Panel builders need a timer relay for cabinets where every place on the rail is taken. It switches a contactor, fan or pump. Power-up or a control signal starts it, and it runs through two times that are set separately.

The electrician hangs it on the rail, wires it and sets it with a 3.5 mm flat screwdriver. The settings must stay readable, be safe from a passing sleeve, and take a sealing wire. A failed unit must come out without moving its neighbours.

We make small plastic-cased switchgear. Final assembly is by hand, two minutes a unit at most, on a line without gluing or welding equipment.

| Item | Target or limit |
|---|---|
| Volume | 200,000 a year |
| Factory cost | 8 euros at most |
| Width | one 17.5 mm module, neighbours touching both sides |
| Height; overall depth | 90 mm; 80 mm at most |
| Mass | 80 g at most |
| Rail, EN 60715 TH35 | 35 mm wide, lips 1 mm thick; nothing over 5.5 mm behind its front face |
| Cabinet window, DIN 43880 | 46 mm high; front 45 mm high, starting 44 mm before the rail |
| Supply | 12 to 240 V, AC or DC, ±10% |
| Output | one changeover contact, 8 A at 250 V AC |
| Insulation | 4 kV impulse between supply and contact; IP20 |
| Times | two, each 0.1 s to 100 h |
| Terminals | six; one wire of 0.5 to 2.5 mm² or two of 1.5 mm² |
| Terminal loads | 0.5 N m; 50 N wire pull; 100 N screwdriver push |
| Upward knock on the front | 50 N, stays on the rail |
| Setting forced past its end | 0.1 N m |
| Release from the rail | 30 N at most, by screwdriver |
| Ambient | -10 to +50 °C |

The designer's answer:

**What the loads come to**

The mass limit of 80 g is a weight of 0.8 N, so handling sizes the rail foot. An upward knock of 50 N on the shut cover, 66 mm before the rail, tries to turn the case about the upper lip. The lower catch, 35 mm below, then takes 50 × 66 / 35 = 94 N.

At a terminal, 0.5 N m on an M3 screw gives about 0.5 / (0.18 × 0.003) = 930 N. That force should close inside metal, not pass through plastic.

**Fitting a mains relay into 17.5 mm**

The sealed relay decides the width: it stands 12.3 mm high on its board. With a 1.2 mm case wall on one side and 1.0 mm on the other, 15.3 mm remains inside. The relay, a 1 mm board and 1.85 mm for solder tails leave 0.15 mm.

A tube-shaped case loaded from the front would need a core about 65 mm deep. At 0.5° of draft it loses 0.57 mm on each side, and the relay no longer fits. I therefore split the case along its side: a deep shell drawn across the width and a thin lid. The draft then hardly touches the width.

Six terminals in one row at 5.5 mm pitch would be 33 mm wide, so three go at each end. The case becomes 81 mm high, with the 45 mm nose between the shoulders.

**Supplying the coil from 12 to 240 V**

The relay coil takes 220 mW at 9 V, or 24 mA. Dropping 240 V in a resistor at that current makes about 6 W in a closed case, and a capacitor dropper doesn't work on DC. The main board leaves room for a small flyback converter instead. Its circuit, transformer and layout are still to be designed, and the model doesn't have them. The board is 1 mm FR4 with copper on both faces for the contact current. The relay is rated for the full 8 A.

**Seven decades on a small face**

From 0.1 s to 100 h is a ratio of 3.6 million, too much for one dial. Seven ranges of about ten to one cover it, so each time gets a knob and a range selector.

Two columns of dials don't fit. A time scale reaches 4.85 mm from its axis, so two side by side need 19.4 mm and the plate is 14.5 mm wide. The four dials stand in one column at 8.7 mm pitch, with heads of 6.3 mm.

Each dial plugs into a bought trimmer on a second board behind the face. Detents in the range trimmers mark seven positions, 38° apart. The trimmers must not take a forced turn, so a lug on each dial meets a forked rib of the shell. At 0.1 N m and 2.35 mm radius the lug presses with 43 N on about 1 mm², or 43 MPa. Dials are glass-filled PA6.

**Gripping two wires inside a 5.5 mm pole**

A clamping plate under a screw head needs a wire on each side of the screw. Two stranded 1.5 mm² wires and an M3 screw take 1.7 + 3 + 1.7 = 6.4 mm, more than the pitch. A rising cage puts the wires below the screw. The screw stands on a fixed brass bar and pulls the cage up, squeezing the wire against the bar's underside. The cage opens 3 mm and is 3.6 mm wide inside.

The cage is 0.6 mm S355 strip. Left soft, its floor folds at about 430 N (8 × 192 N mm / 3.6 mm), half the screw's force. Hardened to about 1,000 MPa, the same floor carries about 1,200 N. The cages must therefore be carbonitrided after forming and tapping; the model still lists plain S355.

Pockets for the cages open rearwards, which a shell drawn sideways can't form without more slides. They go into a separate PA6 housing, used at both ends. The contact bars are 2.5 × 1 mm up to their solder tails, which at 8 A is 3.2 A/mm². Neighbouring bars stand 3.0 mm apart, so fences on the housing lengthen the air path between supply and contact bars to over 5 mm.

**Holding the rail, and letting go**

A fixed hook takes the upper lip. The recess is 35.3 mm for the 35 mm rail. Below, an acetal latch slides in a channel and its sloping nose wedges the lip forwards, reaching about 1.4 mm behind it.

An acetal spring moulded onto the latch would stay bent for years and relax. A steel coil spring in the latch's stem keeps its force: 0.4 mm wire, 2.2 N/mm, about 6 N on the lip and 10 N at the full 2.5 mm stroke. The screwdriver enters an eye of 4.4 × 1.6 mm at the lower end. The case then swings out at the foot and lifts off the upper lip, while its neighbours stay put.

**Guarding the settings**

A clear polycarbonate cover hinges at the top of the nose and snaps shut below. It clears the time knobs by 1.2 mm. It swings 224°, past upright, so it stays open by its own weight. While open it lies in front of the upper terminals, so wiring comes before setting. A sealing eye on the front plate passes through the cover. The scales have only ticks so far; figures and units must be added to make the settings readable.

**Making and closing it**

Shell, lid and front plate are moulded in flame-retardant PC-ABS. The line can't glue or weld, and screws would cost room and time, so six hooks hold the lid. They are 9.9 mm long to the catch and bend 0.6 mm, a strain of about 1%. The nibs they catch are cored through windows in the shell's side, so they need no slides.

Cages and bars come from progressive dies. The bars for terminals 15 and 18 share one blank, bent opposite ways. Screws, relay, trimmers and header are bought.

**Order of assembly**

1. Lay the screws in the housings, turn them into the cages and press in the bars.
2. Solder both terminal blocks to the main board, and join the front board by its angled header.
3. Press the light pipe into the front plate, turn the dials into their keyholes, and plug them into the trimmers.
4. Slide everything sideways into the shell.
5. Set the cover on its pivot and snap on the lid.
6. Push latch and spring down the channel from the rail recess until the prongs click.

**Check against the brief**

| Target | Verdict |
|---|---|
| Volume | Moulds and progressive dies suit it; cavities and cycle times for 1.2 million cages a year are still to be worked out |
| Cost | Not costed; one housing for both ends, one cage for six poles, a shared bar blank and a case without screws serve it |
| Assembly time | To be tested; no glue or welds, but 39 pieces leave 3 s each, so blocks and boards must arrive finished |
| Width, height, depth | Met as drawn: 17.5 of 17.5, 81 of 90 and 71.9 of 80 mm; the width's tolerance must all lie below |
| Mass | Open until the converter is designed: about 60 g by calculation leaves 20 g for its components |
| Rail and window | Met: 35.3 mm recess, 5.4 mm behind the face, nose 45 mm high from 44 mm |
| Supply | Missed as yet; the converter is still to be designed, then tested, with surge and emission |
| Contact | To be tested for heating; the relay itself is rated 8 A, but its rating for motors and coils must be checked |
| Insulation | Missed for a touchable 24 V supply, which needs it reinforced; the brief's 4 kV and IP20 are to be tested, with over 5 mm of air between supply and contact bars |
| Times | Missed as yet; the firmware, with the start by power-up or at Y1, is still to be written, then tested |
| Wire sizes | Met: 2.2 mm for 2.5 mm² in a 3 mm opening, 2 × 1.7 = 3.4 mm in 3.6 mm inside width |
| 0.5 N m | Missed with soft cages, 430 N against 930 N; to be tested once hardened, as the cage floor has the least margin |
| Wire pull | To be tested; two faces at friction 0.15 give about 280 N of grip |
| Screwdriver push | To be tested; the bar must give 0.1 mm before the housing's shoulder takes the load, at 29 MPa |
| Knock of 50 N | Missed without friction's help; the channel's lips carry the 94 N, but the nose's sloping tip turns it into 24 N downwards against 7 N of spring. The tip must be flatter, not rely on friction |
| Forced setting | To be tested; 43 MPa leaves PC-ABS little margin, so rib and lug should both be thicker |
| Release | To be tested; the spring takes 10 N, friction comes on top |
| Ambient | To be tested; between neighbours, about 2 W through 35 cm² of free wall at 10 W/m²K means some 57 K, less what rail and wires carry off. Vents or lower losses must be worked out first |

Four weak spots stay open:

- The insulation between supply and contact is basic, too little for a touchable 24 V supply that switches a mains pump, which is ordinary use. Before release it must be reinforced, for 6 kV impulse instead of 4, which takes 5.5 mm of air instead of 3. Still to be worked out are the relay's own rating between coil and contact, the thin walls between the cage pockets, and the main board: the holes for A1 and 15 leave 5.8 mm between them, and their solder rings come off that. The bars of A1 and 15 themselves stand 5.5 mm apart, with nothing to spare. The model still has only the basic insulation.
- The walls between cage pockets thin to 0.45 mm at their open rear. They must be thickened, or shown to fill in the mould.
- A screw forced past fully open bears on the thin plastic edge that keeps it captive, and can break it. That edge needs more thickness.
- The cover's catch strains about 2.5% at each opening. That is much for repeated use, so it needs a lower barb or a thinner arm, and a cycle test.

design.py (build123d, millimetres) builds the pieces and their assembly, and ends with product, the parts list, where each made piece names the folder of its shop programs.

FILE: design.py
"""One-module DIN rail timer relay: 12 to 240 V AC/DC, one changeover contact for 8 A."""
from build123d import *


# Case: x across the module, y forward from the rail's face, z up. Rail foot to EN 60715 TH35, nose to DIN 43880.
WIDTH, HEIGHT, BACK, SHOULDER, NOSE, NOSE_H, RECESS = 17.5, 81, -5.4, 44, 60, 45, 35.3
WALL, DRAFT, PLAY, EDGE_R, ROOT_R = 1.2, 0.5, 0.1, 0.4, 0.3
LID_RIM, LID_T = 1.6, 1
SIDE, MID = WIDTH / 2, HEIGHT / 2
SEAM, FLOOR = LID_RIM - SIDE, SIDE - WALL
NOSE_LO, NOSE_HI, RAIL_LO, RAIL_HI = MID - NOSE_H / 2, MID + NOSE_H / 2, MID - RECESS / 2, MID + RECESS / 2
RAIL_HOOK = [(BACK, RAIL_HI + 1), (-2.8, RAIL_HI - 2), (-1.5, RAIL_HI - 0.25), (-0.9, RAIL_HI), (0, RAIL_HI)]
RAIL_HOOK_TOP = 60.1
HEEL = [(0, RAIL_LO), (-2, RAIL_LO), (BACK, RAIL_LO - 1), (BACK, 9.5), (BACK + 1, 0)]
PIVOT_Y, EAR_R, PIVOT_D = 64.7, 1.8, 1.6
PIVOT_Z = NOSE_HI - EAR_R
# Snap hooks with their windows, and board ribs: y and z on the outline, and the way inward
HOOKS = [(BACK, 64.4, 0), (0.2, 10.8, 0), (9.7, 0, 90), (47, NOSE_LO, 90), (43.8, NOSE_HI, -90), (6.4, HEIGHT, -90)]
WINDOW_L, WINDOW_IN, TAB_T = 5.6, 2.6, 1
HOOK_W, HOOK_T, HOOK_X, NIB_IN, BARB = 4.2, 1, 2, 2, 0.6
RIB_T, RIB_IN, LEDGE_L, SWELL, SWELL_L = 0.9, 2.8, 25, 0.6, 8

# Rail latch and its channel
CHANNEL_W, CHANNEL_D, OPENING_W, SLOT_W, LIP_Z = 12.9, 3.55, 10, 3.4, 8
LATCH_W, LATCH_FRONT, LATCH_BACK, LATCH_RAIL, LATCH_REACH, LATCH_STROKE = 12.2, -0.1, -3.2, 1.2, 2.4, 2.5
HEAD_Z, FINGER_Z, CROSS_Z, NUB_X, NUB_D = 20.3, (16.4, 18.3), (11, 13.1), -2.5, 2.8
LIP_SLOT = (0.2, 1.3, 1.55)  # at the root, knee and tip of the nose, for rail lips of 1 to 1.5
SPRING_D, SPRING_WIRE, SPRING_COILS, SPRING_L, SPRING_FREE, SPRING_Y = 2.7, 0.4, 9.5, 8, 10, -1.45  # 4.5 to 10 N
STUD_W, STUD_H, STUD_LO, STUD_HI, SLEEVE_W = 1.8, 2.4, 4, 5.8, 4.6
PRONG_T, PRONG_BARB, PRONG_Z, PEG_T = 0.9, 0.9, 3.5, 2
EYE, EYE_Z, PULL_W, PULL_Z = (4.4, 1.6), 2.8, 7.6, (0.5, 5.2)
SCOOP_W, SCOOP = 11.8, 4.6  # room for the screwdriver

BLOCK_Y, BLOCK_H, STEP = 19.3, 12.4, 2.2
POLE, SCREW_Z, SCREW_HOLE, MOUTH_W, MOUTH_Y = 5.5, 7.2, 4.8, 4.7, (23, 40)
POLES = (-POLE, 0, POLE)
SCREW_D, SCREW_PITCH, SCREW_L, HEAD_D, HEAD_H = 3, 0.5, 8, 4.4, 2.2
CAGE_W, CAGE_L, CAGE_T, CAGE_R, CAGE_OPEN, CAGE_TAB, FLAP_D, LAP = 4.8, 6, 0.6, 0.5, 3, 2.6, 4.5, 0.02
POCKET_W, NECK_W, HEAD_SLOT, SEAT_T, HEAD_ROOM, KEEPER_D, THROAT_W = 5.05, 3.2, 4.7, 1.4, 1, 3.7, 3.7
BAR_Y, BAR_W, BAR_T, BAR_R, BAR_BITE, LEG_Z, JOG, TAIL_W, TAIL_L = 30.3, 2.5, 1, 1, 0.2, 17.8, 2.8, 1.5, 2.2
# Each bar's pole, and its reach from the tongue to the solder tail
SHORT_BAR, MIDDLE_BAR, LONG_BAR, COMMON_BAR = (-POLE, 7.5), (0, -7.5), (POLE, -15.5), (POLE, 15.5)
FENCE_T, FENCE_L, FENCE_Z, SKIRT_X, SKIRT_L, SKIRT_Z, CLAW_Y = 0.8, 11, 20.3, (7.17, 7.85), 7, 17, 40.6
THROAT_Y = (BAR_Y - BAR_T / 2 - CAGE_OPEN, BAR_Y - BAR_T / 2)
CAGE_Y, CAGE_ROOF = THROAT_Y[0] - CAGE_T, 2 * (CAGE_T + CAGE_R)
CAGE_INNER = CAGE_W / 2 - CAGE_T - PLAY / 2  # the strip's inner end runs on past the thread
CAGE_H = CAGE_T + CAGE_OPEN + BAR_T + CAGE_ROOF
POCKET_LO, POCKET_HI = SCREW_Z - CAGE_L / 2 - 0.2, SCREW_Z + CAGE_L / 2 + 0.2
GROOVE_Z = POCKET_LO - CAGE_R - CAGE_T
HEAD_Y = BAR_Y + BAR_T / 2 + SCREW_L

# Front: seen from the front, about the middle of the face
FRONT = Plane((0, NOSE, MID), x_dir=(-1, 0, 0), z_dir=(0, 1, 0)).location
PLATE_T, LIP_T, LIP_IN = 1.6, 1.1, 2.1
DIAL_D, DIAL_PITCH, DIAL_FIRST, KNOB_X, SELECTOR_X = 6.3, 8.7, -11.9, -1.3, -2
KNOB_H, KNOB_POINT, KNOB_SWEEP, KNOB_TICKS = 3.6, 4.4, 220, 11
SELECTOR_H, SELECTOR_POINT, SELECTOR_SWEEP, RANGES = 1.3, 3.9, 228, 7
KNOBS = [(KNOB_X, DIAL_FIRST + k * DIAL_PITCH) for k in (0, 2)]
SELECTORS = [(SELECTOR_X, DIAL_FIRST + k * DIAL_PITCH) for k in (1, 3)]
SETTINGS = (-44, 0, 76, 76)
STEM_D, LUG_R, LUG_W, LUG_T, DRIVE_D, DRIVE_FLAT, DRIVE_L = 3.4, 2.8, 1.6, 1.2, 2, 0.5, 2.6
LED_AT, PIPE_D, PIPE_L = (4.6, 16), 2.4, 5.8
COVER_H, COVER_T, COVER_STEP, COVER_SWING = 6, 1.1, 17.5, 224
SEAL_X, SEAL_Y, SEAL_Z, SEAL_D, SEAL_L = -5.6, -19, 3.2, 1.6, 3.6
WELL = (SEAL_X + 1.9, SEAL_Y + 2.8)
CATCH_X, CATCH_Y, CATCH_W, CATCH_T, CATCH_BARB, CATCH_RISE, CATCH_LEAD = 5.3, -15.5, 3, 1, 0.7, 0.3, 1.5
CATCH_Z = -PLATE_T - CATCH_RISE

# Boards and their large parts
BOARD_T, BOARD_X, BOARD_IN, DIAL_BOARD_Y = 1, -4.9, 1.8, 52.9
RELAY_AT, RELAY_SIZE, RELAY_ROW = (31.5, 30), (28.5, 10.1, 12.3), 7.62
RELAY_PINS = [(0, 0), (0, RELAY_ROW), (22.1, 0), (18.9, RELAY_ROW), (25.3, RELAY_ROW)]
TAIL_HOLE = 2.2
TAILS = {**{name: (BAR_Y + reach, LEG_Z) for name, (_, reach) in (("A2", SHORT_BAR), ("16", MIDDLE_BAR), ("18", LONG_BAR))},
         **{name: (BAR_Y - reach, HEIGHT - LEG_Z) for name, (_, reach) in (("A1", SHORT_BAR), ("Y1", MIDDLE_BAR), ("15", COMMON_BAR))}}
HEADER_PINS, HEADER_PITCH, HEADER_SEAT = 7, 2, 3
HEADER_Y = DIAL_BOARD_Y - BOARD_T - HEADER_SEAT  # the dial board lies on the header's body
HEADER_X, HEADER_ROW = -BOARD_X - HEADER_PITCH / 2, [(HEADER_PINS // 2 - k) * HEADER_PITCH for k in range(HEADER_PINS)]
TRIMMER_W, TRIMMER_H, ROTOR_D, TRIMMER_PINS = 6.6, 4, 3.6, [(-2.5, -2.5), (2.5, 0), (-2.5, 2.5)]
RIBS = [(0, 50, 0), (16, 0, 90), (16, HEIGHT, -90),
        *[(DIAL_BOARD_Y - BOARD_T / 2 + dy, z, way) for dy in (-1.2, 1.2) for z, way in ((NOSE_LO, 90), (NOSE_HI, -90))]]
CUT = Mode.SUBTRACT


def rect(u0, u1, v0, v1):
    return [(u0, v0), (u1, v0), (u1, v1), (u0, v1)]


def both_sides(half):
    return half + [(-u, v) for u, v in reversed(half)]


def both_ends(points):
    return [points, [(y, HEIGHT - z) for y, z in reversed(points)]]


def outline(points, inset=0, radius=0):
    with BuildSketch() as sketch:
        Polygon(*points, align=None)
        if inset:
            offset(amount=-inset, kind=Kind.INTERSECTION)
        if radius:
            fillet(sketch.vertices(), radius)
    return sketch.sketch


def prism(plane, shape, start, end, taper=0, radius=0):
    """A sketch or a list of corners, extruded between two levels of a plane; taper narrows it toward the end, radius rounds that end."""
    with BuildPart() as part:
        with BuildSketch(plane.offset(start)):
            add(outline(shape) if isinstance(shape, list) else shape)
        extrude(amount=end - start, dir=plane.z_dir)
        if taper:
            walls = part.faces().filter_by(plane, reverse=True)
            draft(walls, plane.offset(start), taper if end > start else -taper)
        if radius:
            fillet(part.faces().filter_by(plane).sort_by(Axis(plane.origin, plane.z_dir * (end - start)))[-1].edges(), radius)
    return part.part


def lofted(plane, *levels):
    """Straight faces through outlines at several levels of a plane."""
    with BuildPart() as part:
        for level, corners in levels:
            with BuildSketch(plane.offset(level)):
                Polygon(*corners, align=None)
        loft(ruled=True)
    return part.part


def on_walls(places):
    """Frames on the case's outline: x across the module, y inward, z along the wall."""
    return [Pos(0, y, z) * Rot(way, 0, 0) for y, z, way in places]


def hooks():
    """Each hook's frame and its two ends; the one at the root of the nose has only half a wall beside it."""
    return [(place, SHOULDER - y if z == NOSE_HI else -HOOK_W / 2, HOOK_W / 2) for place, (y, z, _) in zip(on_walls(HOOKS), HOOKS)]


def dial_stop(at, sweep):
    """A forked rib behind the front plate: it carries the plate, shuts the keyhole and stops the dial's lug at both ends of the scale."""
    top = -PLATE_T - PLAY
    with BuildPart() as stop:
        add(prism(Plane.YZ, rect(-LUG_R, LUG_R, top - LUG_T + PLAY, top), -FLOOR - at[0], 0, DRAFT))
        Cylinder(STEM_D / 2 + 0.2, WIDTH, mode=CUT)
        for way in (-1, 1):
            add(Rot(0, 0, way * sweep / 2) * prism(Plane.XY, rect(0, DIAL_D, *sorted((way * LUG_W / 2, -way * LUG_R))), -DIAL_D, 0), mode=CUT)
    return FRONT * Pos(*at) * stop.part


def silhouette():
    with BuildSketch() as sketch:
        tip = PIVOT_Y + EAR_R
        Polygon((SHOULDER, 0), (SHOULDER, NOSE_LO), (NOSE, NOSE_LO), (NOSE, PIVOT_Z - 3), (tip, PIVOT_Z - 1.6), (tip, NOSE_HI),
                (SHOULDER, NOSE_HI), (SHOULDER, HEIGHT), *both_ends(HEEL[-2:])[1], *RAIL_HOOK, *HEEL, align=None)
        fillet(sketch.vertices().group_by(Axis.X)[-1], EAR_R - PLAY)
        fillet(sketch.vertices().filter_by(lambda v: v.X < -2.5 and v.Y > MID), EDGE_R + 0.3)
    return sketch.sketch


def pivot_hole():
    return Solid.make_cylinder(PIVOT_D / 2, WIDTH, Plane((-SIDE, PIVOT_Y, PIVOT_Z), z_dir=(1, 0, 0)))


def block_seat(gap=0):
    return [(BLOCK_Y + STEP - gap, 0), (SHOULDER, 0), (SHOULDER, BLOCK_H + gap), (BLOCK_Y - gap, BLOCK_H + gap),
            (BLOCK_Y - gap, STEP - gap), (BLOCK_Y + STEP - gap, STEP - gap)]


def room(inset, front):
    """The inside of the case, inset from the outer faces of its walls and ending at y = front."""
    low, high = both_ends([(BLOCK_Y - PLAY, 0), (BLOCK_Y - PLAY, BLOCK_H + PLAY), (SHOULDER, BLOCK_H + PLAY),
                           (SHOULDER, NOSE_LO), (front + inset, NOSE_LO)])
    return outline([(SCOOP, 0), *low, *high, *both_ends(HEEL[-2:])[1], (BACK, RAIL_HI), (0, RAIL_HI),
                    (0, RAIL_LO + SWELL_L), (SWELL, RAIL_LO), (0, RAIL_LO - SWELL_L), (0, SCOOP)], inset)


def skirt_outline():
    """The terminal housing's skirt, which laps behind the side wall and stands highest beside the bar."""
    rear, front, low, half = BAR_Y - FENCE_L / 2, HEAD_Y - 0.3, BLOCK_H + WALL, SKIRT_L / 2
    return [(rear, BLOCK_H), (front, BLOCK_H), (front, low), (BAR_Y + half + 1, low), (BAR_Y + half, SKIRT_Z),
            (BAR_Y - half, SKIRT_Z), (BAR_Y - half - 1, low), (rear, low)]


def skirt_rebates(side):
    return [prism(Plane.YZ, outline(skirt, -PLAY), 0, side * (SKIRT_X[1] + PLAY)) for skirt in both_ends(skirt_outline())]


def shell_hollows():
    """The room, the plate's seat, and the gaps and rebates for the fences and skirts of the terminal blocks."""
    end = NOSE - PLATE_T - 2 * PLAY
    seat = sum(both_ends([(end - 2, NOSE_LO + LIP_IN), (end, NOSE_LO + LIP_IN), (end, NOSE_LO - 1), (NOSE + 8, NOSE_LO - 1)]), [])
    gaps = [prism(Plane.YZ, gap, SEAM, FLOOR, DRAFT)
            for gap in both_ends(rect(BAR_Y - FENCE_L / 2 - 0.3, CLAW_Y + 0.2, BLOCK_H - 0.5, BLOCK_H + 2))]
    return [prism(Plane.YZ, room(WALL, end - LIP_T), SEAM, FLOOR, DRAFT, ROOT_R), prism(Plane.YZ, seat, SEAM, FLOOR, DRAFT), *gaps, *skirt_rebates(1)]


def shell_windows():
    window = lofted(Plane.YZ, (SIDE, rect(TAB_T - 0.15, WINDOW_IN, -WINDOW_L / 2, WINDOW_L / 2)), (HOOK_X, rect(TAB_T, NIB_IN, -HOOK_W / 2, HOOK_W / 2)))
    return [place * window for place in on_walls(HOOKS)]


def shell_channel():
    return [prism(Plane.XY, rect(-CHANNEL_W / 2, CHANNEL_W / 2, -CHANNEL_D, 0.2), 0, RAIL_LO, DRAFT),
            prism(Plane.XY, both_sides([(LATCH_W / 2 + PRONG_BARB + 0.3, y) for y in (-CHANNEL_D, 0.2)]), 0, PRONG_Z, DRAFT),
            prism(Plane.XY, rect(-SCOOP_W / 2, SCOOP_W / 2, -1, SCOOP + 1), 0, SCOOP, 1)
            & prism(Plane.YZ, [(0, 0), (SCOOP, 0), (0, SCOOP)], -SIDE, SIDE)]


def shell_opening():
    with BuildSketch() as tee:
        Polygon(*both_sides([(SLOT_W / 2, -1), (SLOT_W / 2, LIP_Z), (OPENING_W / 2, LIP_Z), (OPENING_W / 2, RAIL_LO + 1)]), align=None)
        fillet(tee.vertices().filter_by(lambda v: abs(v.X) < SLOT_W and v.Y > 0), 1)
    return prism(Plane.XZ, tee.sketch, CHANNEL_D - 0.5, 1 - BACK, -1)


def make_shell():
    with BuildPart() as shell:
        add(prism(Plane.YZ, silhouette(), SEAM, SIDE, DRAFT, EDGE_R))
        for seat in both_ends(block_seat(PLAY)):
            add(prism(Plane.YZ, seat, SEAM, SIDE, -DRAFT), mode=CUT)
        add(shell_hollows(), mode=CUT)
        with Locations(*on_walls(RIBS)):
            add(prism(Plane.YZ, rect(WALL / 2, RIB_IN, -RIB_T / 2, RIB_T / 2), BOARD_X, FLOOR, -DRAFT))
        add([dial_stop(at, KNOB_SWEEP) for at in KNOBS] + [dial_stop(at, SELECTOR_SWEEP) for at in SELECTORS])
        # A web ties the wall in front of the latch to the seat of the terminal block
        web = [(WALL, RAIL_LO - 2), (BLOCK_Y - 1, BLOCK_H + 0.2), (BLOCK_Y - 1, BLOCK_H + WALL), (WALL, RAIL_LO - 1)]
        add(prism(Plane.YZ, web, BOARD_X, FLOOR, -DRAFT))
        # Under each window, a nib for the lid's hook and a tab that locates the lid
        nib = [(HOOK_X, TAB_T), (HOOK_X, NIB_IN), (HOOK_X - 0.6, NIB_IN), (HOOK_X - 2.4, TAB_T)]
        for place, start, end in hooks():
            add(place * prism(Plane.XY, nib, start, end))
            add(place * prism(Plane.XY, rect(-SIDE, SEAM, 0, TAB_T), start - 0.4, end + 0.4))
        # The rail hook and the latch's channel take the full width
        hook_wall = [(0, RAIL_HI + TAB_T), (BACK + TAB_T, RAIL_HI + TAB_T), (BACK + TAB_T, RAIL_HOOK_TOP), (BACK, RAIL_HOOK_TOP)]
        add(prism(Plane.YZ, outline([*RAIL_HOOK, *hook_wall]) & silhouette(), SEAM, -SIDE))
        add(prism(Plane.YZ, [*HEEL, (WALL, 0), (WALL, RAIL_LO)], SEAM, -SIDE))
        add([*shell_windows(), *shell_channel(), shell_opening(), pivot_hole()], mode=CUT)
        # The latch's spring stands on this stud
        add(prism(Plane.YZ, rect(-STUD_H, 1, STUD_LO, STUD_HI), -STUD_W / 2, STUD_W / 2))
    return shell.part


def lid_hollow():
    return prism(Plane.YZ, room(2 * WALL + PLAY, DIAL_BOARD_Y - 2), LID_T - SIDE, 0, radius=ROOT_R)


def lid_windows():
    """The notches for the shell's tabs, which run on under the barbs of the hooks."""
    flare = (WINDOW_L - HOOK_W) / 2
    return [place * lofted(Plane.YZ, (-SIDE, rect(-1, NIB_IN + 0.25, start - flare, end + flare)), (HOOK_X + 0.15, rect(0, NIB_IN + PLAY, start, end)))
            for place, start, end in hooks()]


def make_lid():
    with BuildPart() as lid:
        add(prism(Plane.YZ, silhouette(), SEAM, -SIDE, radius=EDGE_R))
        for gap in (*both_ends(block_seat(PLAY)), rect(BACK, WALL + PLAY, 0, RAIL_LO + PLAY),
                    rect(BACK, 0, MID, RAIL_HI + TAB_T + PLAY), rect(BACK, BACK + TAB_T + PLAY, MID, RAIL_HOOK_TOP + 0.3)):
            add(prism(Plane.YZ, gap, SEAM, -SIDE), mode=CUT)
        # The lip locates the lid and keeps the main board on its ribs
        add(prism(Plane.YZ, room(WALL + PLAY, DIAL_BOARD_Y - 2), SEAM, BOARD_X - BOARD_T - 2 * PLAY))
        chamfer(lid.faces().sort_by(Axis.X)[-1].edges(), 0.3)
        add(lid_hollow(), mode=CUT)
        add(skirt_rebates(-1), mode=CUT)
        # A ledge carries the front plate against the screwdriver's push
        top = NOSE - PLATE_T - PLAY
        add(prism(Plane.YZ, rect(top - RIB_T, top, MID - LEDGE_L / 2, MID + LEDGE_L / 2), SEAM, SEAM + 1))
        # Long hooks spring over the shell's nibs
        face, root, catch = NIB_IN + PLAY, LID_T - SIDE, HOOK_X + 0.15
        hook = [(root, face), (catch, face), (catch, NIB_IN - BARB), (catch + 0.5, NIB_IN - BARB), (catch + 1.8, face),
                (catch + 1.8, face + HOOK_T), (root, face + HOOK_T + 0.2)]
        for place, start, end in hooks():
            add(place * prism(Plane.YZ, rect(0, RIB_IN, start - 1, end + 1), SEAM, 0), mode=CUT)
            add(place * (prism(Plane.XY, hook, start, end) & prism(Plane.YZ, rect(0, 2 * face, start, end), root, SIDE, DRAFT)))
        add([*lid_windows(), pivot_hole()], mode=CUT)
    return lid.part


def latch_groove():
    """The spring's pocket, and the narrower way by which the stud reaches it."""
    r = SPRING_D / 2 + PLAY
    with BuildSketch() as pocket, Locations((0, SPRING_Y + r)):
        SlotOverall(4 * r, 2 * r, rotation=90)
    return [prism(Plane.XY, pocket.sketch, PULL_Z[1] - 0.6, STUD_HI + SPRING_L),
            prism(Plane.XY, both_sides([(STUD_W / 2 + 0.2, -STUD_H - 0.2), (STUD_W / 2 + 0.2, 0)]), 0, STUD_HI + LATCH_STROKE + 0.3)]


def make_latch():
    with BuildPart() as latch:
        half, inner, top, sleeve = LATCH_W / 2, LATCH_W / 2 - LATCH_RAIL, RAIL_LO + LATCH_REACH, STUD_HI + SPRING_L + 0.9
        with BuildSketch(Plane.XZ.offset(-LATCH_FRONT)):
            # The barbs of two prongs spring out under steps of the channel and stop the latch's rise
            prong = [(half - PRONG_T, CROSS_Z[0]), (half - PRONG_T, 1), (half, 1), (half + PRONG_BARB, PRONG_Z - 0.5),
                     (half + PRONG_BARB, PRONG_Z), (half, PRONG_Z)]
            Polygon(*both_sides([*prong, (half, RAIL_LO)]), align=None)
            add(outline(rect(-inner, inner, CROSS_Z[1], HEAD_Z), radius=0.4), mode=CUT)
            Polygon(*rect(NUB_X, inner, *FINGER_Z), align=None)
            with Locations((NUB_X, FINGER_Z[1] - NUB_D / 2)):
                Circle(NUB_D / 2)
            fillet(vertices().filter_by_position(Axis.Y, CROSS_Z[0], CROSS_Z[0]), 0.4)
            add(outline(rect(-PULL_W / 2, PULL_W / 2, *PULL_Z), radius=1))
        extrude(amount=LATCH_FRONT - LATCH_BACK)
        # The stem sheathes the spring and ends in an eye for the screwdriver
        with BuildSketch(Plane.XY.offset(PULL_Z[0])):
            Polygon(*rect(-SLEEVE_W / 2, SLEEVE_W / 2, SPRING_Y - SLEEVE_W / 2, LATCH_FRONT), align=None)
            fillet(vertices().group_by(Axis.Y)[0], 2)
        extrude(amount=sleeve - PULL_Z[0])
        with BuildSketch(Plane.XZ), Locations((0, EYE_Z)):
            RectangleRounded(*EYE, 0.4)
        extrude(amount=-BACK, mode=CUT)
        add(latch_groove(), mode=CUT)
        # The nose wedges the rail's lip against the floor; it is narrower where it stands between the channel's lips
        root, knee, tip = LIP_SLOT
        add(prism(Plane.YZ, [(-root, RAIL_LO - 1), (-root, RAIL_LO), (-knee, top - 1), (-tip, top), (-tip - 0.5, top),
                             (BACK + PLAY, RAIL_LO - 0.2), (BACK + PLAY, RAIL_LO - 1)], -half, half))
        for way in (-1, 1):
            add(prism(Plane.YZ, rect(BACK, LATCH_BACK, HEAD_Z, top), way * (OPENING_W / 2 - 0.4), way * half), mode=CUT)
        # The peg meets the lower lip at the end of the stroke
        peg = LIP_Z + LATCH_STROKE
        add(prism(Plane.XZ, rect(SLOT_W / 2, half - PRONG_T - 1, peg, peg + PEG_T), -LATCH_FRONT, CHANNEL_D + 1.1))
    return latch.part


def make_latch_spring():
    with BuildPart() as spring:
        with BuildSketch():
            Circle(SPRING_D / 2)
            Circle(SPRING_D / 2 - SPRING_WIRE, mode=CUT)
        extrude(amount=SPRING_L)
    return spring.part


def housing_pockets():
    """Closed on all four sides, they take the screws' torque from the cages, which go in from behind; apron and hem run in a groove."""
    half, groove = POCKET_W / 2, CAGE_TAB / 2 + 0.2
    section = both_sides([(groove, GROOVE_Z), (groove, POCKET_LO), (half, POCKET_LO), (half, POCKET_HI)])
    pocket = prism(Plane.XZ, section, -BLOCK_Y, SEAT_T - HEAD_Y, DRAFT / 2)
    return [Pos(x, 0, 0) * pocket for x in POLES]


def housing_slots():
    """Bar and screw go in here: the screw is lifted over the bar's slot, then sinks onto the shoulder that takes the screwdriver's push."""
    top, seat, crown, half = BAR_Y + BAR_T / 2, HEAD_Y - PLAY, HEAD_Y + HEAD_H, HEAD_SLOT / 2
    pole = [prism(Plane.XY, rect(-BAR_W / 2, BAR_W / 2, top - BAR_T, top), SCREW_Z, BLOCK_H),
            prism(Plane.XY, rect(-NECK_W / 2, NECK_W / 2, top + HEAD_ROOM - 2 * PLAY, HEAD_Y), SCREW_Z - NECK_W / 2, BLOCK_H, -DRAFT),
            prism(Plane.XY, rect(-half, half, seat, crown + 0.3), BLOCK_H, 1.7, DRAFT),
            prism(Plane.XY, rect(-half, half, seat, crown + HEAD_ROOM), BLOCK_H, SCREW_Z - 0.7, DRAFT)]
    return [Pos(x, 0, 0) * hollow for x in POLES for hollow in pole]


def housing_mouths():
    """A shallow recess, then a funnel of 45 degrees to the throat, which ends flush with the underside of the bar."""
    half, (rear, front), depth = MOUTH_W / 2, THROAT_Y, GROOVE_Z - 0.3
    throat, flare = rect(-THROAT_W / 2, THROAT_W / 2, rear, front), depth - 0.7
    recess = prism(Plane.XY, rect(-half, half, *MOUTH_Y), 0, 0.7)
    funnel = lofted(Plane.XY, (0.7, rect(-half, half, rear - flare, front + flare)), (depth, throat), (SCREW_Z, throat))
    return [Pos(x, 0, 0) * hollow for x in POLES for hollow in (recess, funnel)]


def housing_claw_gaps():
    return [prism(Plane.YZ, rect(CLAW_Y, SHOULDER + 20, BLOCK_H, BLOCK_H + WALL + 0.3), x - FENCE_T / 2, x + FENCE_T / 2) for x in (-POLE / 2, POLE / 2)]


def make_terminal_housing():
    with BuildPart() as housing:
        add(prism(Plane.XY, rect(-SIDE, SIDE, BLOCK_Y, SHOULDER), BLOCK_H, 0, DRAFT))
        fillet(housing.faces().sort_by(Axis.Y)[-1].edges().sort_by(Axis.Z)[:3], EDGE_R)
        add(prism(Plane.YZ, block_seat(), -SIDE, SIDE), mode=Mode.INTERSECT)
        add(housing_pockets() + housing_slots() + housing_mouths(), mode=CUT)
        # The holes narrow to a full ring that is smaller than the heads, so the screws are captive
        with Locations(*[Pos(x, SHOULDER, SCREW_Z) * Rot(-90, 0, 0) for x in POLES]):
            CounterSinkHole(KEEPER_D / 2, SCREW_HOLE / 2, SHOULDER - HEAD_Y - HEAD_H, 45)
        # Fences part the poles, and their claws hold the block's front on the shell's wall; skirts shut the side seams
        rear, front, tip = BAR_Y - FENCE_L / 2, BAR_Y + FENCE_L / 2, SHOULDER - WALL - 0.3
        for way in (-1, 1):
            across = way * POLE / 2 - FENCE_T / 2, way * POLE / 2 + FENCE_T / 2
            add(prism(Plane.XY, rect(*across, rear, front), BLOCK_H, FENCE_Z, DRAFT))
            add(prism(Plane.XY, rect(*across, rear, tip), BLOCK_H, LEG_Z - 1.2, DRAFT))
            add(prism(Plane.XY, rect(*sorted(way * x for x in SKIRT_X), BLOCK_Y, SHOULDER), BLOCK_H, SKIRT_Z, DRAFT)
                & prism(Plane.YZ, skirt_outline(), -SIDE, SIDE))
        add(housing_claw_gaps(), mode=CUT)
    return housing.part


def strip(plane, corners, width):
    """Cage strip, bent along the corners of its middle line, which starts level."""
    with BuildPart() as part:
        with BuildLine(plane) as path:
            FilletPolyline(*corners, radius=CAGE_R + CAGE_T / 2)
        with BuildSketch(Plane(plane.from_local_coords(corners[0]), x_dir=plane.z_dir, z_dir=plane.x_dir)):
            Rectangle(width, CAGE_T)
        sweep(path=path.wire())
    return part.part


def make_cage():
    """Folded from strip; the screw in its roof stands on the current bar and draws the wire up against it."""
    with BuildPart() as cage:
        side, end, floor, roof = (CAGE_W - CAGE_T) / 2, CAGE_L / 2, CAGE_T / 2, CAGE_H - 1.5 * CAGE_T - LAP
        under, apron = CAGE_H - CAGE_ROOF + CAGE_T / 2, end + CAGE_R + CAGE_T / 2
        add(strip(Plane.XZ, [(CAGE_INNER, under), (-side, under), (-side, floor), (side, floor), (side, roof), (-CAGE_W / 2, roof)], CAGE_L))
        # The apron shuts the throat behind the rising floor
        add(strip(Plane.YZ, [(0, floor), (apron, floor), (apron, CAGE_T - CAGE_OPEN)], CAGE_TAB))
        # A flap of the inner end is hemmed over the outer one: it locks the lap, and the thread runs through three layers
        with BuildSketch(Plane.XZ.offset(-end)), Locations((0, under)):
            Rectangle(CAGE_TAB, CAGE_T)
        revolve(axis=Axis((0, end, CAGE_H - CAGE_ROOF / 2), (1, 0, 0)), revolution_arc=180)
        with BuildSketch(Plane.XY.offset(CAGE_H)):
            Circle(FLAP_D / 2)
            Rectangle(CAGE_TAB, end, align=(Align.CENTER, Align.MIN))
        extrude(amount=-CAGE_T)
        with Locations((0, 0, CAGE_H)):
            Hole(SCREW_D / 2, CAGE_ROOF + BAR_T)
    return cage.part


def bar_leg(pole, reach):
    """The corners of a bar's leg, from the bend round the solder tail and back."""
    half, bend, board, far = BAR_W / 2, BAR_R + BAR_T / 2, BOARD_X - pole, abs(reach)
    tail = [(board, far + half), (board, far + TAIL_W / 2), (board - TAIL_L, far + TAIL_W / 2),
            (board - TAIL_L, far - TAIL_W / 2), (board, far - TAIL_W / 2)]
    if board > -half:  # the pole lies in the board's plane, so the leg first climbs onto it
        leg = [(half, bend), (half, JOG - 0.6), (board + TAIL_W, JOG + 0.3), (board + TAIL_W, far + half), *tail,
               (board, JOG + board + half), (-half, JOG), (-half, bend)]
    else:
        leg = [(half, bend), (half, far + half), *tail, (board, far - half), (-half, far - half), (-half, bend)]
    return [(x, y * reach / far) for x, y in leg]


def bar_tongue():
    """The corners of the tongue; its barbs bite into the sides of the housing's slot."""
    half, barb = BAR_W / 2, POCKET_HI - LEG_Z
    return both_sides([(half, -BAR_R - BAR_T / 2), (half, barb + 1.2), (half + BAR_BITE, barb + 1.2), (half, barb), (half, GROOVE_Z + 0.2 - LEG_Z)])


def bar(pole, reach):
    bend, way = BAR_R + BAR_T / 2, 1 if reach > 0 else -1
    with BuildPart() as part:
        with BuildSketch(Plane.XY.offset(-bend)):
            Rectangle(BAR_W, BAR_T)
        revolve(axis=Axis((0, way * bend, -bend), (-way, 0, 0)), revolution_arc=90)
        add(prism(Plane.XY, bar_leg(pole, reach), -BAR_T / 2, BAR_T / 2))
        add(prism(Plane.XZ, bar_tongue(), -BAR_T / 2, BAR_T / 2))
    return part.part


def make_short_bar():
    return bar(*SHORT_BAR)


def make_middle_bar():
    return bar(*MIDDLE_BAR)


def make_long_bar():
    return bar(*LONG_BAR)


def make_common_bar():
    return bar(*COMMON_BAR)


def make_front_plate():
    with BuildPart() as plate:
        left, right, end = PLAY - FLOOR, -SEAM - PLAY, NOSE_H / 2
        add(prism(Plane.XY, rect(left, right, PLAY - end, end - PLAY), -PLATE_T, 0))
        # Rails that slide behind the lips of the nose
        web, foot = end - LIP_IN - 0.2, -PLATE_T - LIP_T - 0.4
        rail = [(web - 1, -PLATE_T), (web, -PLATE_T), (web, foot), (web + 0.85, foot), (web + 0.85, foot - 1), (web - 1, foot - 1)]
        for way in (-1, 1):
            add(prism(Plane.YZ, [(way * y, z) for y, z in rail], left + ROOT_R, right))
        with BuildSketch():
            with Locations(*KNOBS, *SELECTORS):  # keyholes
                Circle(STEM_D / 2 + 0.15)
                Rectangle(LUG_R + 0.15, LUG_W + 0.3, align=(Align.MAX, Align.CENTER))
            with Locations(LED_AT):
                Circle(PIPE_D / 2)
            Polygon(*rect(CATCH_X - CATCH_W / 2 - 0.3, right, CATCH_Y - CATCH_T - 1.7, CATCH_Y), align=None)
        extrude(amount=-PLATE_T, mode=CUT)
        with BuildSketch():  # scales
            with Locations(*KNOBS), PolarLocations(4.1, KNOB_TICKS, 90 - KNOB_SWEEP / 2, KNOB_SWEEP, endpoint=True):
                Rectangle(1.5, 0.3)
            with Locations(*SELECTORS), PolarLocations(3.7, RANGES, 90 - SELECTOR_SWEEP / 2, SELECTOR_SWEEP, endpoint=True):
                Rectangle(0.7, 0.7)
        extrude(amount=-0.2, mode=CUT)
        with BuildSketch(Plane.YZ.offset(SEAL_X)) as eye:  # for a sealing wire
            Polygon(*rect(SEAL_Y - SEAL_L / 2, SEAL_Y + SEAL_L / 2, 0, SEAL_Z + SEAL_L / 2), align=None)
            fillet(eye.vertices().group_by(Axis.Y)[-1], 1.5)
            with Locations((SEAL_Y, SEAL_Z)):
                Circle(SEAL_D / 2, mode=CUT)
        extrude(amount=WALL / 2, both=True)
    return plate.part


def cover_outline():
    left, right, end = 0.2 - FLOOR, -SEAM - 0.2, NOSE_H / 2
    return [(SIDE, -end), (SIDE, COVER_STEP), (right, COVER_STEP), (right, end), (left, end), (left, COVER_STEP), (-SIDE, COVER_STEP), (-SIDE, -end)]


def cover_hollow():
    x, y = WELL
    return prism(Plane.XY, outline([*cover_outline()[:-1], (-SIDE, y), (x, y), (x, -NOSE_H / 2)], COVER_T), 0, COVER_H - COVER_T, DRAFT, ROOT_R)


def cover_relief():
    """Lets the hinge end swing clear of the plate."""
    return prism(Plane.XY, rect(-SIDE, SIDE, COVER_STEP - 2, NOSE_H / 2), 0, 0.6)


def cover_well():
    """The room round the sealing eye."""
    return prism(Plane.XY, rect(COVER_T + PLAY - SIDE, WELL[0], -NOSE_H, WELL[1]), COVER_H, COVER_T, DRAFT)


def cover_window():
    return prism(Plane.XY, rect(CATCH_X - CATCH_W / 2, CATCH_X + CATCH_W / 2, CATCH_Y, CATCH_Y + 1), CATCH_Z, COVER_H, -2.5)


def make_cover():
    with BuildPart() as cover:
        add(prism(Plane.XY, outline(cover_outline(), radius=0.6), 0, COVER_H, DRAFT, EDGE_R))
        add([cover_hollow(), cover_relief(), cover_well()], mode=CUT)
        add(prism(Plane.XY, rect(SEAL_X - 1, SEAL_X + 1, SEAL_Y - 2.4, SEAL_Y + 2.3), 0, COVER_T), mode=CUT)
        with BuildSketch(Plane.YZ.offset(-SIDE)), Locations((SEAL_Y, SEAL_Z)):
            Circle(SEAL_D / 2)
        extrude(amount=2, mode=CUT)
        # Pivots, and bevels that clear the ears when the cover is thrown back
        for tip, root in ((-SIDE, 0.3 - FLOOR), (SIDE, -SEAM - 0.3)):
            add(prism(Plane.YZ, [(COVER_STEP - 1.2, COVER_H), (COVER_STEP + 0.8, COVER_H), (COVER_STEP + 0.8, COVER_H - 1)], root, tip), mode=CUT)
            with BuildSketch(Plane.YZ.offset(root)), Locations((PIVOT_Z - MID, PIVOT_Y - NOSE)):
                Circle(PIVOT_D / 2 - PLAY)
            extrude(amount=tip - root)
        # Catch: its barb leads in at 28 degrees and holds at 67, so a finger opens and shuts it
        tip = CATCH_Z - CATCH_LEAD
        add(prism(Plane.YZ, [(CATCH_Y + PLAY, COVER_H - COVER_T), (CATCH_Y - CATCH_T - 0.4, COVER_H - COVER_T), (CATCH_Y - CATCH_T, tip),
                             (CATCH_Y - PLAY, tip), (CATCH_Y, CATCH_Z)], CATCH_X - CATCH_W / 2, CATCH_X + CATCH_W / 2))
        add(cover_window(), mode=CUT)
        add(prism(Plane.YZ, [(CATCH_Y - PLAY, tip), (CATCH_Y + CATCH_BARB, CATCH_Z), (CATCH_Y, -PLATE_T), (CATCH_Y - PLAY, -PLATE_T)],
                  CATCH_X - CATCH_W / 2, CATCH_X + CATCH_W / 2))
    return cover.part


def drive(play=0):
    with BuildSketch() as sketch:
        Circle(DRIVE_D / 2 - play)
        Polygon(*rect(-DRIVE_D, DRIVE_D, DRIVE_FLAT - play, DRIVE_D), align=None, mode=CUT)
    return sketch.sketch


def dial(height, point):
    """Head with pointer and cross slot; the lug passes the keyhole and turns behind the plate, between the shell's stops."""
    end = -PLATE_T - PLAY - LUG_T
    with BuildPart() as part:
        with BuildSketch(Plane.XY.offset(PLAY)):
            Circle(DIAL_D / 2)
        extrude(amount=height, taper=2)
        fillet(part.edges().sort_by(Axis.Z)[-1], EDGE_R)
        add(prism(Plane.XY, both_sides([(1.5, 2.2), (0.15, point)]), PLAY, PLAY + min(height - EDGE_R, 1.2)))
        with BuildSketch(Plane.XY.offset(PLAY + height)):
            Rectangle(4.4, 1)
            Rectangle(1, 4.4)
        extrude(amount=-min(height - 0.6, 2.4), mode=CUT)
        with BuildSketch(Plane.XY.offset(PLAY)):
            Circle(STEM_D / 2)
        extrude(amount=end - PLAY)
        add(prism(Plane.XY, rect(0, LUG_R, -LUG_W / 2, LUG_W / 2), end, end + LUG_T))
        add(prism(Plane.XY, drive(PLAY / 2), end, end - DRIVE_L))
        chamfer(part.faces().sort_by(Axis.Z)[0].edges(), 0.3)
    return part.part


def make_time_knob():
    return dial(KNOB_H, KNOB_POINT)


def make_range_selector():
    return dial(SELECTOR_H, SELECTOR_POINT)


def make_light_pipe():
    with BuildPart() as pipe:
        r = PIPE_D / 2 - PLAY
        with BuildSketch(Plane.XZ):
            Polygon((0, 0), (0, -PIPE_L), (r - PLAY, -PIPE_L), (r, -PLATE_T - 1), (r + 0.6, -PLATE_T - 1), (r + 0.6, -PLATE_T),
                    (r, -PLATE_T), (r, -0.5), (r - PLAY, 0), align=None)
        revolve(axis=Axis.Z)
        with BuildSketch(Plane.XY.offset(-PLATE_T)):  # the corners are crushed in the plate's hole
            RegularPolygon(PIPE_D / 2 + PLAY, 6)
        extrude(amount=PLATE_T - 0.5)
    return pipe.part


def make_main_board():
    with BuildPart() as board:
        with BuildSketch() as sketch:
            add(room(BOARD_IN, DIAL_BOARD_Y - BOARD_T - 0.2))
            for notch in both_ends(rect(BAR_Y - 5.2, BAR_Y + 5.2, 0, LEG_Z + 1)):  # for the short bars and the skirts
                add(outline(notch), mode=CUT)
            for (y, z, way), (_, start, end) in zip(HOOKS, hooks()):  # the lid's hooks pass here
                add(Pos(y, z) * Rot(0, 0, way) * outline(rect(0, NIB_IN + HOOK_T + 0.6, start - 0.4, end + 0.4)), mode=CUT)
            fillet(sketch.vertices(), 0.5)
            relay = [(RELAY_AT[0] - x, RELAY_AT[1] - y) for x, y in RELAY_PINS]
            for holes, d in ((TAILS.values(), TAIL_HOLE), (relay, 1.3), ([(HEADER_Y, MID + z) for z in HEADER_ROW], 0.8)):
                with Locations(*holes):
                    Circle(d / 2, mode=CUT)
        extrude(amount=BOARD_T)
    return board.part


def make_dial_board():
    with BuildPart() as board:
        with BuildSketch():
            end = NOSE_H / 2 - WALL - 0.3
            add(outline(rect(0.2 - FLOOR, -SEAM - 0.2, -end, end), radius=0.5))
            with Locations(*KNOBS, *SELECTORS), Locations(*TRIMMER_PINS):
                Circle(0.9 / 2, mode=CUT)
            with Locations(*[(HEADER_X, z) for z in HEADER_ROW]):
                Circle(0.8 / 2, mode=CUT)
        extrude(amount=BOARD_T)
    return board.part


def make_terminal_screw():
    with BuildPart() as screw:
        with BuildSketch(Plane.XZ):
            Polygon((0, -SCREW_L), (SCREW_D / 2, -SCREW_L), (SCREW_D / 2, 0), (HEAD_D / 2, 0), (HEAD_D / 2, HEAD_H), (0, HEAD_H), align=None)
        revolve(axis=Axis.Z)
        with Locations((0, 0, HEAD_H)):
            Box(HEAD_D, 0.7, 1.8, mode=CUT)
            Box(0.7, 2.8, 2.4, mode=CUT)
            Cone(0.3, 1.2, 1.5, align=(Align.CENTER, Align.CENTER, Align.MAX), mode=CUT)
    return screw.part


def make_relay():
    with BuildPart() as relay:
        with Locations((12.35, RELAY_ROW / 2, RELAY_SIZE[2] / 2)):
            Box(*RELAY_SIZE)
        with BuildSketch(), Locations(*RELAY_PINS):
            Circle(0.5)
        extrude(amount=-2.5)  # cropped after soldering
    return relay.part


def make_pin_header():
    with BuildPart() as header:
        with Locations((HEADER_SEAT - 0.75, 0, HEADER_PITCH / 2)):
            Box(1.5, HEADER_PINS * HEADER_PITCH, HEADER_PITCH)
        with GridLocations(0, HEADER_PITCH, 1, HEADER_PINS):
            add(prism(Plane.XZ, [(-0.25, -2.5), (0.25, -2.5), (0.25, 0.75), (7, 0.75), (7, 1.25), (-0.25, 1.25)], -0.25, 0.25))
    return header.part


def make_trimmer():
    with BuildPart() as trimmer:
        with BuildSketch():
            RectangleRounded(TRIMMER_W, TRIMMER_W, 1)
        extrude(amount=TRIMMER_H)
        with Locations((0, 0, TRIMMER_H)):
            Hole(ROTOR_D / 2 + 0.02, TRIMMER_H - 1)
        with BuildSketch(), Locations(*TRIMMER_PINS):
            Circle(0.35)
        extrude(amount=-2.2)
    return trimmer.part


def make_trimmer_rotor():
    with BuildPart() as rotor:
        with BuildSketch(Plane.XY.offset(1)):
            Circle(ROTOR_D / 2)
            add(drive(), mode=CUT)
        extrude(amount=TRIMMER_H - 1)
    return rotor.part

if __name__ == "__main__":
    ends = [Location(), Pos(0, 0, HEIGHT) * Rot(0, 180, 0)]
    legs = [Pos(0, BAR_Y, LEG_Z), Pos(0, BAR_Y, HEIGHT - LEG_Z) * Rot(180, 0, 0)]
    terminals = [(x, z) for z in (SCREW_Z, HEIGHT - SCREW_Z) for x in POLES]
    on_main = Plane.YZ.offset(BOARD_X).location
    dials = [FRONT * Pos(*at) * Rot(0, 0, angle) for at, angle in zip(KNOBS + SELECTORS, SETTINGS)]
    sunk = Pos(0, 0, DIAL_BOARD_Y - NOSE)
    housing, cage, screw = make_terminal_housing(), make_cage(), make_terminal_screw()
    short_bar, middle_bar = make_short_bar(), make_middle_bar()
    knob, selector, trimmer, rotor = make_time_knob(), make_range_selector(), make_trimmer(), make_trimmer_rotor()
    assembly = Compound(children=[
        Location() * make_shell(),  # Shell-1
        Location() * make_lid(),  # Lid-1
        Location() * make_latch(),  # Latch-1
        Pos(0, SPRING_Y, STUD_HI) * make_latch_spring(),  # Latch spring-1
        *[end * housing for end in ends],  # Terminal housing
        *[Pos(x, CAGE_Y, z) * Rot(-90, 0, 180 * (z > MID)) * cage for x, z in terminals],  # Cage
        *[Pos(x, HEAD_Y, z) * Rot(-90, 0, 0) * screw for x, z in terminals],  # Terminal screw
        *[Pos(-POLE, 0, 0) * leg * short_bar for leg in legs],  # Short bar
        *[leg * middle_bar for leg in legs],  # Middle bar
        Pos(POLE, 0, 0) * legs[0] * make_long_bar(),  # Long bar-1
        Pos(POLE, 0, 0) * legs[1] * make_common_bar(),  # Common bar-1
        on_main * Pos(0, 0, -BOARD_T) * make_main_board(),  # Main board-1
        on_main * Pos(*RELAY_AT) * Rot(0, 0, 180) * make_relay(),  # Relay-1
        on_main * Pos(HEADER_Y, MID) * make_pin_header(),  # Pin header-1
        FRONT * sunk * Pos(0, 0, -BOARD_T) * make_dial_board(),  # Dial board-1
        *[FRONT * sunk * Pos(*at) * trimmer for at in KNOBS],  # Time trimmer
        *[place * sunk * rotor for place in dials[:2]],  # Time trimmer rotor
        *[FRONT * sunk * Pos(*at) * trimmer for at in SELECTORS],  # Range trimmer
        *[place * sunk * rotor for place in dials[2:]],  # Range trimmer rotor
        FRONT * make_front_plate(),  # Front plate-1
        *[place * knob for place in dials[:2]],  # Time knob
        *[place * selector for place in dials[2:]],  # Range selector
        FRONT * Pos(*LED_AT) * make_light_pipe(),  # Light pipe-1
        FRONT * make_cover(),  # Cover-1
    ])

    CREAM = "#e6dfd0 plastic"
    MADE = {"Shell": ("PC-ABS V0", CREAM), "Lid": ("PC-ABS V0", CREAM), "Front plate": ("PC-ABS V0", CREAM),
            "Latch": ("acetal (POM)", "black plastic"), "Latch spring": ("spring steel", "zinc steel"),
            "Terminal housing": ("PA6 V0", CREAM), "Cage": ("structural steel S355", "zinc steel"),
            **{f"{name} bar": ("brass C260", "tin") for name in ("Short", "Middle", "Long", "Common")},
            "Time knob": ("PA6-GF30 V0", "black plastic"), "Range selector": ("PA6-GF30 V0", "#f0ebe0 plastic"),
            "Light pipe": ("PC V0", "clear"), "Cover": ("PC", "clear"), "Main board": ("FR4", "green"), "Dial board": ("FR4", "green")}
    BARS = ["Short bar-1", "Middle bar-1", "Long bar-1", "Short bar-2", "Middle bar-2", "Common bar-1"]
    DIALS = [(f"{kind.lower()} {n}", f"{kind} {head}-{n}", f"{kind} trimmer-{n}", f"{kind} trimmer rotor-{n}", sweep)
             for kind, head, sweep in (("Time", "knob", KNOB_SWEEP), ("Range", "selector", SELECTOR_SWEEP)) for n in (1, 2)]
    TRIMMERS = {"Time trimmer": "6 mm trimmer potentiometer 100k with hollow rotor",
                "Range trimmer": f"6 mm trimmer potentiometer 100k with hollow rotor and {RANGES} detents"}
    TURNS = 360 * CAGE_OPEN / SCREW_PITCH

    def block_steps(n, inward):
        poles = range(3 * n - 2, 3 * n + 1)
        return {"group": f"block {n}", "steps": [
            {"put": [f"Terminal housing-{n}"]},
            {"put": [f"Terminal screw-{k}" for k in poles], "path": [[0, 0, NECK_W / 2 * inward], [0, HEAD_ROOM - PLAY, 0], [0, 0, 15 * inward]]},
            {"put": [f"Cage-{k}" for k in poles], "from": [0, -1, 0], "travel": 15},  # the screws are turned into them
            {"put": [BARS[k - 1] for k in poles], "from": [0, 0, inward], "travel": 15}]}

    product = {
        "name": "DIN rail multifunction timer relay",
        "yearly": 200000,
        "pieces": {
            **{name: {"folder": name.lower().replace(" ", "_"), "material": material, "finish": finish} for name, (material, finish) in MADE.items()},
            "Terminal screw": {"bought": "terminal screw M3x8, cheese head 4.4, cross and slot", "material": "steel", "finish": "zinc steel",
                               "threads": [{"male": True, "d": SCREW_D, "pitch": SCREW_PITCH, "from": [0, 0, 0], "to": [0, 0, -SCREW_L]}]},
            "Relay": {"bought": "PCB power relay, 1 changeover 8 A 250 V AC, coil 9 V 220 mW", "finish": "black plastic", "grams": 8},
            "Pin header": {"bought": "angled pin header 1x7, pitch 2", "finish": "black plastic", "grams": 0.3},
            **{name: {"bought": unit, "finish": "dark grey plastic", "grams": 0.3} for name, unit in TRIMMERS.items()},
            **{f"{name} rotor": {"bought": unit, "finish": "white plastic", "grams": 0.05} for name, unit in TRIMMERS.items()}},
        "bodies": {"case": ["Shell-1"], "latch": ["Latch-1"], "cover": ["Cover-1"],
                   **{name: [head, hub] for name, head, _, hub, _ in DIALS},  # keyed by a flat, with 3 degrees of play each way
                   **{f"screw {k}": [f"Terminal screw-{k}"] for k in range(1, 7)},
                   **{f"cage {k}": [f"Cage-{k}"] for k in range(1, 7)}},
        "joins": [["Lid-1", "Shell-1", "snap"], ["Light pipe-1", "Front plate-1", "press"],
                  *[[copy, f"Terminal housing-{k // 3 + 1}", "press"] for k, copy in enumerate(BARS)],
                  *[[copy, "Main board-1", "solder"] for copy in (*BARS, "Relay-1", "Pin header-1")],
                  ["Pin header-1", "Dial board-1", "solder"], *[[body, "Dial board-1", "solder"] for _, _, body, _, _ in DIALS]],
        "joints": [
            {"name": "latch", "type": "slide", "on": "case", "moves": "latch", "at": [0, SPRING_Y, CROSS_Z[1]], "axis": [0, 0, -1],
             "range": [0, LATCH_STROKE]},
            {"name": "cover", "type": "hinge", "on": "case", "moves": "cover", "at": [0, PIVOT_Y, PIVOT_Z], "axis": [1, 0, 0],
             "range": [0, COVER_SWING], "holds_by": ["catch", "Front plate-1"]},
            *[{"name": name, "type": "hinge", "on": "case", "moves": name, "at": list(dials[k].position), "axis": [0, 1, 0],
               "range": [-sweep / 2 - SETTINGS[k], sweep / 2 - SETTINGS[k]], "holds_by": [body, hub]}
              for k, (name, _, body, hub, sweep) in enumerate(DIALS)],
            *[{"name": f"screw {k}", "type": "hinge", "on": "case", "moves": f"screw {k}", "at": [x, HEAD_Y, z], "axis": [0, -1, 0],
               "range": [0, TURNS]} for k, (x, z) in enumerate(terminals, 1)],
            *[{"name": f"cage {k}", "type": "slide", "on": "case", "moves": f"cage {k}", "at": [x, BAR_Y, z], "axis": [0, 1, 0],
               "range": [0, CAGE_OPEN]} for k, (x, z) in enumerate(terminals, 1)]],
        "couples": [{"follows": f"cage {k}", "drive": f"screw {k}", "ratio": SCREW_PITCH / 360, "between": [f"Cage-{k}", f"Terminal screw-{k}"]} for k in range(1, 7)],
        "stops": [{"joint": "latch", "at": 0, "between": ["left prong", "Shell-1"]},
                  {"joint": "latch", "at": LATCH_STROKE, "between": ["Latch-1", "Shell-1"]},
                  {"joint": "cover", "at": 0, "between": ["Cover-1", "Front plate-1"]},
                  {"joint": "cover", "at": COVER_SWING, "between": ["Cover-1", "Terminal housing-2"]},
                  *[{"joint": name, "at": way * sweep / 2 - angle, "between": [head, "Shell-1"]}
                    for (name, head, *_, sweep), angle in zip(DIALS, SETTINGS) for way in (-1, 1)],
                  *[{"joint": f"cage {k}", "at": at, "between": [f"Cage-{k}", copy]} for k, copy in enumerate(BARS, 1) for at in (0, CAGE_OPEN)]],
        "springs": [{"copy": "Latch spring-1", "from": ["case", [0, SPRING_Y, STUD_HI]], "to": ["latch", [0, SPRING_Y, STUD_HI + SPRING_L]]}],
        "limbs": [{"name": "catch", "of": "Cover-1", "box": [[CATCH_X - 1.8, CATCH_Y - 2, -4], [CATCH_X + 1.8, CATCH_Y + 1, COVER_H - COVER_T - PLAY]],
                   "at": [-CATCH_X, NOSE + COVER_H - COVER_T, MID + CATCH_Y - CATCH_T / 2], "axis": [1, 0, 0], "range": [0, 7]},
                  *[{"name": name, "of": "Latch-1", "box": [[way * LATCH_W / 2 - 1.5, BACK, 0], [way * LATCH_W / 2 + 1.5, 0, CROSS_Z[0] - 0.5]],
                     "at": [way * (LATCH_W - PRONG_T) / 2, SPRING_Y, CROSS_Z[0] - 0.5], "axis": [0, way, 0], "range": [0, 7]}
                    for name, way in (("left prong", -1), ("right prong", 1))]],
        "followers": [{"joint": "catch", "between": ["Cover-1", "Front plate-1"], "toward": -1}],
        "order": [
            block_steps(1, 1), block_steps(2, -1),
            {"group": "face", "steps": [
                {"put": ["Front plate-1"]}, {"put": ["Light pipe-1"], "from": [0, -1, 0], "travel": 8},
                *[{"put": [head], "turn": {"at": list(place.position), "axis": [0, 1, 0], "angle": 180 - angle}, "from": [0, 1, 0], "travel": 10}
                  for (_, head, *_), place, angle in zip(DIALS, dials, SETTINGS)]]},
            {"group": "dial board", "steps": [
                {"put": ["Dial board-1"]},
                *[{"put": [body, hub], "from": [0, 1, 0], "travel": 8} for _, _, body, hub, _ in DIALS]]},
            {"group": "works", "steps": [
                {"put": ["Main board-1"]}, {"put": ["Relay-1", "Pin header-1"], "from": [1, 0, 0], "travel": 8},
                {"put": ["@block 1"], "from": [1, 0, 0], "travel": 20}, {"put": ["@block 2"], "from": [1, 0, 0], "travel": 20},
                {"put": ["@dial board"], "from": [0, 1, 0], "travel": 10}, {"put": ["@face"], "from": [0, 1, 0], "travel": 10}]},
            {"put": ["Shell-1"]},
            {"put": ["@works"], "from": [-1, 0, 0], "travel": 20},
            {"put": ["Cover-1"], "turn": {"at": [0, PIVOT_Y, PIVOT_Z], "axis": [1, 0, 0], "angle": 90}, "from": [-1, 0, 0], "travel": 20},
            {"put": ["Lid-1"], "from": [-1, 0, 0], "travel": 8},
            {"group": "latch", "steps": [{"put": ["Latch-1"]}, {"put": ["Latch spring-1"], "from": [0, 1, 0], "travel": 5}]},
            {"put": ["@latch"], "path": [[0, 0, 24], [0, -10, 0]]}],
        "show": [{"move": {"cover": COVER_SWING}, "seconds": 1}, {"move": {"range 1": -76, "range 2": -114}, "seconds": 0.8},
                 {"move": {"time 1": 130, "time 2": -88}, "seconds": 1}, {"move": {"cover": 0}, "seconds": 0.8},
                 {"move": {f"screw {k}": TURNS / 2 for k in range(1, 7)}, "seconds": 1},
                 {"move": {"latch": LATCH_STROKE}, "seconds": 0.5}, {"move": {"latch": 0}, "seconds": 0.3}, {"light": True, "seconds": 1}],
        "stands": False, "mounted": ["Shell-1"],
        "spec": {"size": [WIDTH, 72, HEIGHT], "grams": 60, "mates": [["Shell-1", "DIN foot"]],
                 "swap": {"pull": [0, 1, 0], "grip": "Shell-1", "release": "latch", "live": False, "tools": True},
                 "loads": [{"joint": "screw 1", "newton_metres": 0.6}, {"joint": "latch", "newtons": 30}],
                 "volts": 240, "amps": 8, "hz": 50, "ka": 1, "bil_kv": 4, "watts": 1.5, "watts_lost": 2, "ip": 20, "celsius": [-20, 60]}}
    product["pieces"]["Cage"]["threads"] = [{"male": False, "d": SCREW_D, "pitch": SCREW_PITCH, "from": [0, 0, CAGE_H], "to": [0, 0, CAGE_H - CAGE_ROOF]}]
